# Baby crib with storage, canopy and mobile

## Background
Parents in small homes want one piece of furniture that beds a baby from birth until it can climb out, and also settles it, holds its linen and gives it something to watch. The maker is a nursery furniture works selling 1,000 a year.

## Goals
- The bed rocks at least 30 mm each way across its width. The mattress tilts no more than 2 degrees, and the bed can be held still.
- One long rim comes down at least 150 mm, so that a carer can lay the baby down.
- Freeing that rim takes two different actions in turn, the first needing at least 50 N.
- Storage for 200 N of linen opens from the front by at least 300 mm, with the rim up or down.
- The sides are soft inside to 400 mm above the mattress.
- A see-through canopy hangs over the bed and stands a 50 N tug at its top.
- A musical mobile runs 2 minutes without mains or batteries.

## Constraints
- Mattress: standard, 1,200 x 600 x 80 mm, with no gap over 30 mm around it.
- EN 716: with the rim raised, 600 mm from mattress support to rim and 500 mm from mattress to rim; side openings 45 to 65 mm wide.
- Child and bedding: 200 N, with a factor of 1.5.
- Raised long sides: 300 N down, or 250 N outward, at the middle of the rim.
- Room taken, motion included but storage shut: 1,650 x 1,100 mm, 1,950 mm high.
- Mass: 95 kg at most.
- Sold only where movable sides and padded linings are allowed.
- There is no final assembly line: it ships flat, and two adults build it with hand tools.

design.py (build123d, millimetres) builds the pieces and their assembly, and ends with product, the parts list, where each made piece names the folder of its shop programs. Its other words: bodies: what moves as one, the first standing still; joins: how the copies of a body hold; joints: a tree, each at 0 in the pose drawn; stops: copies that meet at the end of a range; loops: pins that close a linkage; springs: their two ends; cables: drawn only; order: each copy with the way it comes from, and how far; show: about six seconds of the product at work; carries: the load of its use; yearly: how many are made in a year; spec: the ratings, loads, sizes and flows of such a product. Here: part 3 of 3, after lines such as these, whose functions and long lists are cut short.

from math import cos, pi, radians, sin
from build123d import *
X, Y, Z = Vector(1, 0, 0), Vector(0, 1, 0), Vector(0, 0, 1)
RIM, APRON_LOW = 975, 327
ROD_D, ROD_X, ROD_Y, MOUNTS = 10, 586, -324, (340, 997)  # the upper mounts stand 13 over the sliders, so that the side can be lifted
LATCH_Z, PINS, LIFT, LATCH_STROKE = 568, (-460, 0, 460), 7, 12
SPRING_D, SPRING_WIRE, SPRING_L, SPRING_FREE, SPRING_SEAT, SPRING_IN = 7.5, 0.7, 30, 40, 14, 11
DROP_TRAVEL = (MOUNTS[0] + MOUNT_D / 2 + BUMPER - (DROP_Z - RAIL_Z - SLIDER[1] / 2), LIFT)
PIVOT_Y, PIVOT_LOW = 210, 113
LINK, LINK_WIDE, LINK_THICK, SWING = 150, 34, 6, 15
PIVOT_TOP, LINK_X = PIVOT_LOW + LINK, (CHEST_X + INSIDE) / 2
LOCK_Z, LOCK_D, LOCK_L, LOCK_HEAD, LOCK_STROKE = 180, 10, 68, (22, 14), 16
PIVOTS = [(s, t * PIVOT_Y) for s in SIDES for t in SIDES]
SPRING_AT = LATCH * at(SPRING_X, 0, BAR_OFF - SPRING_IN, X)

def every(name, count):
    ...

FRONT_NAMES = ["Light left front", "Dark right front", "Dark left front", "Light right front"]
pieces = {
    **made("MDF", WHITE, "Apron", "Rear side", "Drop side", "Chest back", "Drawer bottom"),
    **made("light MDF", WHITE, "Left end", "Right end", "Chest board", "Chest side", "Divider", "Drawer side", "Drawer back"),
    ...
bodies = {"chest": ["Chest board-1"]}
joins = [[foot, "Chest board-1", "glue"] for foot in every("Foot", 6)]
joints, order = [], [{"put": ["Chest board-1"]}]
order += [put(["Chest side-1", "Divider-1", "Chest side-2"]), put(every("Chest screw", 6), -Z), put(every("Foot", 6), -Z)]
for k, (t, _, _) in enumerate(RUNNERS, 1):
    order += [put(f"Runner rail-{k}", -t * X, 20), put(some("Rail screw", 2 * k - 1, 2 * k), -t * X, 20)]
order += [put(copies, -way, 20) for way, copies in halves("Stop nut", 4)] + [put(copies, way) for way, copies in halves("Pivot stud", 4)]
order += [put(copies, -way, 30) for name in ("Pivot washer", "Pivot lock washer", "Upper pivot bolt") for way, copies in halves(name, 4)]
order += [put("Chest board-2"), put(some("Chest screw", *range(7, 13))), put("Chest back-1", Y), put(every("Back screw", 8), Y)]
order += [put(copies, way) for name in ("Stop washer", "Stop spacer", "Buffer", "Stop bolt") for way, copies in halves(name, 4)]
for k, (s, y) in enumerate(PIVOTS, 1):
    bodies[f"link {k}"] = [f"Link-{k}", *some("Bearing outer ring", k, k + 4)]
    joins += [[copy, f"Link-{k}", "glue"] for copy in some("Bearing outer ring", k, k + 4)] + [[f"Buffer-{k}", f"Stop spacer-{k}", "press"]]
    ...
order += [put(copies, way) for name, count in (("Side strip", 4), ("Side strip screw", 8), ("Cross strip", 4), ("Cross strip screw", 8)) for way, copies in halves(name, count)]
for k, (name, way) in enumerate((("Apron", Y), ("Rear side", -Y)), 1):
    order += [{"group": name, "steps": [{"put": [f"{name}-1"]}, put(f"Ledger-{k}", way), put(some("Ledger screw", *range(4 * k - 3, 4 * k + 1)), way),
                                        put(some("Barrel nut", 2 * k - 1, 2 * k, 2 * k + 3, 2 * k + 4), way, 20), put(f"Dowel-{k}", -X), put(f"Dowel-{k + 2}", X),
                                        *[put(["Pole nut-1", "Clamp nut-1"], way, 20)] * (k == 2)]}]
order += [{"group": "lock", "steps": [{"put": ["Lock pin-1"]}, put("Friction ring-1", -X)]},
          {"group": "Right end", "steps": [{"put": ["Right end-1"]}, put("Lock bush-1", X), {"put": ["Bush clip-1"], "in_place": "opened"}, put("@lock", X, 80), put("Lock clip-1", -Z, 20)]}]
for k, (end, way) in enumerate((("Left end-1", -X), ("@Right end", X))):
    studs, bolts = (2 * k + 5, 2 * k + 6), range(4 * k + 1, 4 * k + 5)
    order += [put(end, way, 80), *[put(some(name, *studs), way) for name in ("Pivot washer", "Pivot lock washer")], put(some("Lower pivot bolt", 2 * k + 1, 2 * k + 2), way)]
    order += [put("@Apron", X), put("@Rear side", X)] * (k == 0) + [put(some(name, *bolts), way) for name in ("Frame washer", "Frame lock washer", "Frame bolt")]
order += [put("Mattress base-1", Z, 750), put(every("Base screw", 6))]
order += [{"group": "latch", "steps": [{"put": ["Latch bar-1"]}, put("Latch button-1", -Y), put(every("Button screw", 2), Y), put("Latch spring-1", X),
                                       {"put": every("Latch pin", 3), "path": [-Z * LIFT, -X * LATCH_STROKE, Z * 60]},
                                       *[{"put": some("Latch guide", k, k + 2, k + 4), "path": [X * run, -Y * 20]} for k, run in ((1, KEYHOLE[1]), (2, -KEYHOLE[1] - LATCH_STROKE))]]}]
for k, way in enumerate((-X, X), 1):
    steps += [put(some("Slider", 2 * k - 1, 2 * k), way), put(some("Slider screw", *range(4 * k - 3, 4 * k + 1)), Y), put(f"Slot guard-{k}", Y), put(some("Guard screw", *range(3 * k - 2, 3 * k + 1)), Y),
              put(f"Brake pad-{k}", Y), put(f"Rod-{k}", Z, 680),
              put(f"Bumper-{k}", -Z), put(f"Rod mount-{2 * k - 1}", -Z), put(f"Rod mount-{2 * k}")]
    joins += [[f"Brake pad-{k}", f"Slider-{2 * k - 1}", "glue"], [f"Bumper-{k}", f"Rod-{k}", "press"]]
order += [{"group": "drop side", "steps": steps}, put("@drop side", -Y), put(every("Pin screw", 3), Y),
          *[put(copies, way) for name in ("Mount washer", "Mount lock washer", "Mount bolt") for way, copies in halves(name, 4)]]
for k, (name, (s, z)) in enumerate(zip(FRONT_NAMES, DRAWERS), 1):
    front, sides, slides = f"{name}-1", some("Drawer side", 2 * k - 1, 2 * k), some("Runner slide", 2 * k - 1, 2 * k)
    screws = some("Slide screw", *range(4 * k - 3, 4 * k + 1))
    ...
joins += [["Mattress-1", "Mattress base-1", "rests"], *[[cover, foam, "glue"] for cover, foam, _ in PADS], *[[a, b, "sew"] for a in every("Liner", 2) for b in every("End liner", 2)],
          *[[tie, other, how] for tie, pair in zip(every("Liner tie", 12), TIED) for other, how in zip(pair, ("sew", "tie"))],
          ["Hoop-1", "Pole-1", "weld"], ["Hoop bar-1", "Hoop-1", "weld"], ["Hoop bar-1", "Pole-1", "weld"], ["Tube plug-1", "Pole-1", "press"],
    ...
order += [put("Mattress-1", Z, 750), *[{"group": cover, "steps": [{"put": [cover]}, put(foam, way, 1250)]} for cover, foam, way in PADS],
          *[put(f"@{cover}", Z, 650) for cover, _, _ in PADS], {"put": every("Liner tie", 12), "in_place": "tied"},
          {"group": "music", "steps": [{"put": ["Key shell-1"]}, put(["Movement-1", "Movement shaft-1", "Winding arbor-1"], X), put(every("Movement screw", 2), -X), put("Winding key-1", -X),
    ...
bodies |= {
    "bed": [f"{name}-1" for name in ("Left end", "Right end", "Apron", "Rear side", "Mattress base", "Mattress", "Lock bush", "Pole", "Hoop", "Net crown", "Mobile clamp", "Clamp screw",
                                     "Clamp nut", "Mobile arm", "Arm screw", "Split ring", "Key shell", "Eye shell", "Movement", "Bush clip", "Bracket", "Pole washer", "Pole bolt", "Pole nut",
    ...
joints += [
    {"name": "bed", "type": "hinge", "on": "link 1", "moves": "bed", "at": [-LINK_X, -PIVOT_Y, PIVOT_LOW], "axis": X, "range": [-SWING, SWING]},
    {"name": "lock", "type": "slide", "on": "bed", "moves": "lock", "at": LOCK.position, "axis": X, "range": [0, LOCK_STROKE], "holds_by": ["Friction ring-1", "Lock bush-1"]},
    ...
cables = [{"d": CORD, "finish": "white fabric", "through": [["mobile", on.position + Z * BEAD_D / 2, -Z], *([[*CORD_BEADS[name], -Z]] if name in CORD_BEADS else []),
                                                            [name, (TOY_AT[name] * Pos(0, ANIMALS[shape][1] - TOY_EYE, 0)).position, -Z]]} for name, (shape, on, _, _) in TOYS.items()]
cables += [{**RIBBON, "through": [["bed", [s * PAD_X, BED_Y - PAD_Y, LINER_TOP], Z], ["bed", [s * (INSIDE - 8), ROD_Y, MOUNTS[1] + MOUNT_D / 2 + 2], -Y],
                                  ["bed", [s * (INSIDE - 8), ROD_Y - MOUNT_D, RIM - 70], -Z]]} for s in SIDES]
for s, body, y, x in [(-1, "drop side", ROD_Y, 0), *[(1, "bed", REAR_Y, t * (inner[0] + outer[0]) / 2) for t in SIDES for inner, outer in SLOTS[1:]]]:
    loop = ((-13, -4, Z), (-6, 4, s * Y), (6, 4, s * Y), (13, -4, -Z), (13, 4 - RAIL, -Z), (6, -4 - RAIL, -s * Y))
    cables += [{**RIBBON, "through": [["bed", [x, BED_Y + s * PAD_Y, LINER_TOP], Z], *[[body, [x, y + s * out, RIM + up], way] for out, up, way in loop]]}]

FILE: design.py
product = {
    "name": "Rocking crib with drop side, drawers, canopy and mobile", "yearly": 1000,
    "pieces": pieces, "bodies": bodies, "joins": joins, "joints": joints, "order": order, "cables": cables,
    "loops": [{"between": ["bed", f"link {k}"], "at": [s * LINK_X, y, PIVOT_LOW], "axis": X} for k, (s, y) in enumerate(PIVOTS, 1) if k > 1],
    "stops": [{"joint": "glide", "at": SWING, "between": ["Link-1", "Buffer-1"]}, {"joint": "glide", "at": -SWING, "between": ["Link-2", "Buffer-2"]},
              {"joint": "drop", "at": DROP_TRAVEL[0], "between": ["Slider-1", "Bumper-1"]}, {"joint": "drop", "at": DROP_TRAVEL[1], "between": ["Latch bar-1", "Latch pin-2"]},
              {"joint": "lock", "at": 0, "between": ["Lock pin-1", "Lock bush-1"]}, {"joint": "lock", "at": LOCK_STROKE, "between": ["Lock clip-1", "Lock bush-1"]},
              {"joint": "latch", "at": 0, "between": ["Latch bar-1", "Latch guide-4"]}, {"joint": "latch", "at": LATCH_STROKE, "between": ["Latch bar-1", "Latch guide-3"]},
              *[{"joint": f"drawer {k}", "at": 0, "between": [f"{name}-1", f"Chest board-{(k + 1) // 2}"]} for k, name in enumerate(FRONT_NAMES, 1)]],
    "springs": [{"copy": "Latch spring-1", "from": ["drop side", SPRING_AT.position], "to": ["latch", (SPRING_AT * Pos(0, 0, SPRING_L)).position]}],
    "show": [{"move": {"wind": 540, "drawer 3": 300}, "seconds": 0.8}, {"move": {"drawer 3": 0, "drop": LIFT, "lock": LOCK_STROKE, "mobile": 40}, "seconds": 0.6},
             {"move": {"latch": LATCH_STROKE, "mobile": 60}, "seconds": 0.3}, {"move": {"drop": DROP_TRAVEL[0], "mobile": 120}, "seconds": 0.9}, {"move": {"drop": LIFT, "mobile": 180}, "seconds": 0.9},
             {"move": {"latch": 0, "mobile": 195}, "seconds": 0.2}, {"move": {"drop": 0, "mobile": 210}, "seconds": 0.2},
             {"move": {"glide": 14, "mobile": 250}, "seconds": 0.6}, {"move": {"glide": -14, "mobile": 320}, "seconds": 1}, {"move": {"glide": 0, "mobile": 360}, "seconds": 0.6}],
    "carries": [{"on": ["Mattress base-1"], "newtons": 200}, *[{"on": [copy], "newtons": 50} for copy in every("Drawer bottom", 4)]],
    "spec": {"size": [None, None, 1750], "work": [{"drive": "drop", "by": "hand", "out": "drop", "travel": 170}, {"drive": "drawer 1", "by": "hand", "out": "drawer 1", "travel": 300}],
             "loads": [{"on": "Drop side-1", "newtons": newtons, "way": way, "at": [0, ROD_Y, RIM]} for newtons, way in ((300, -Z), (250, -Y))]},
}
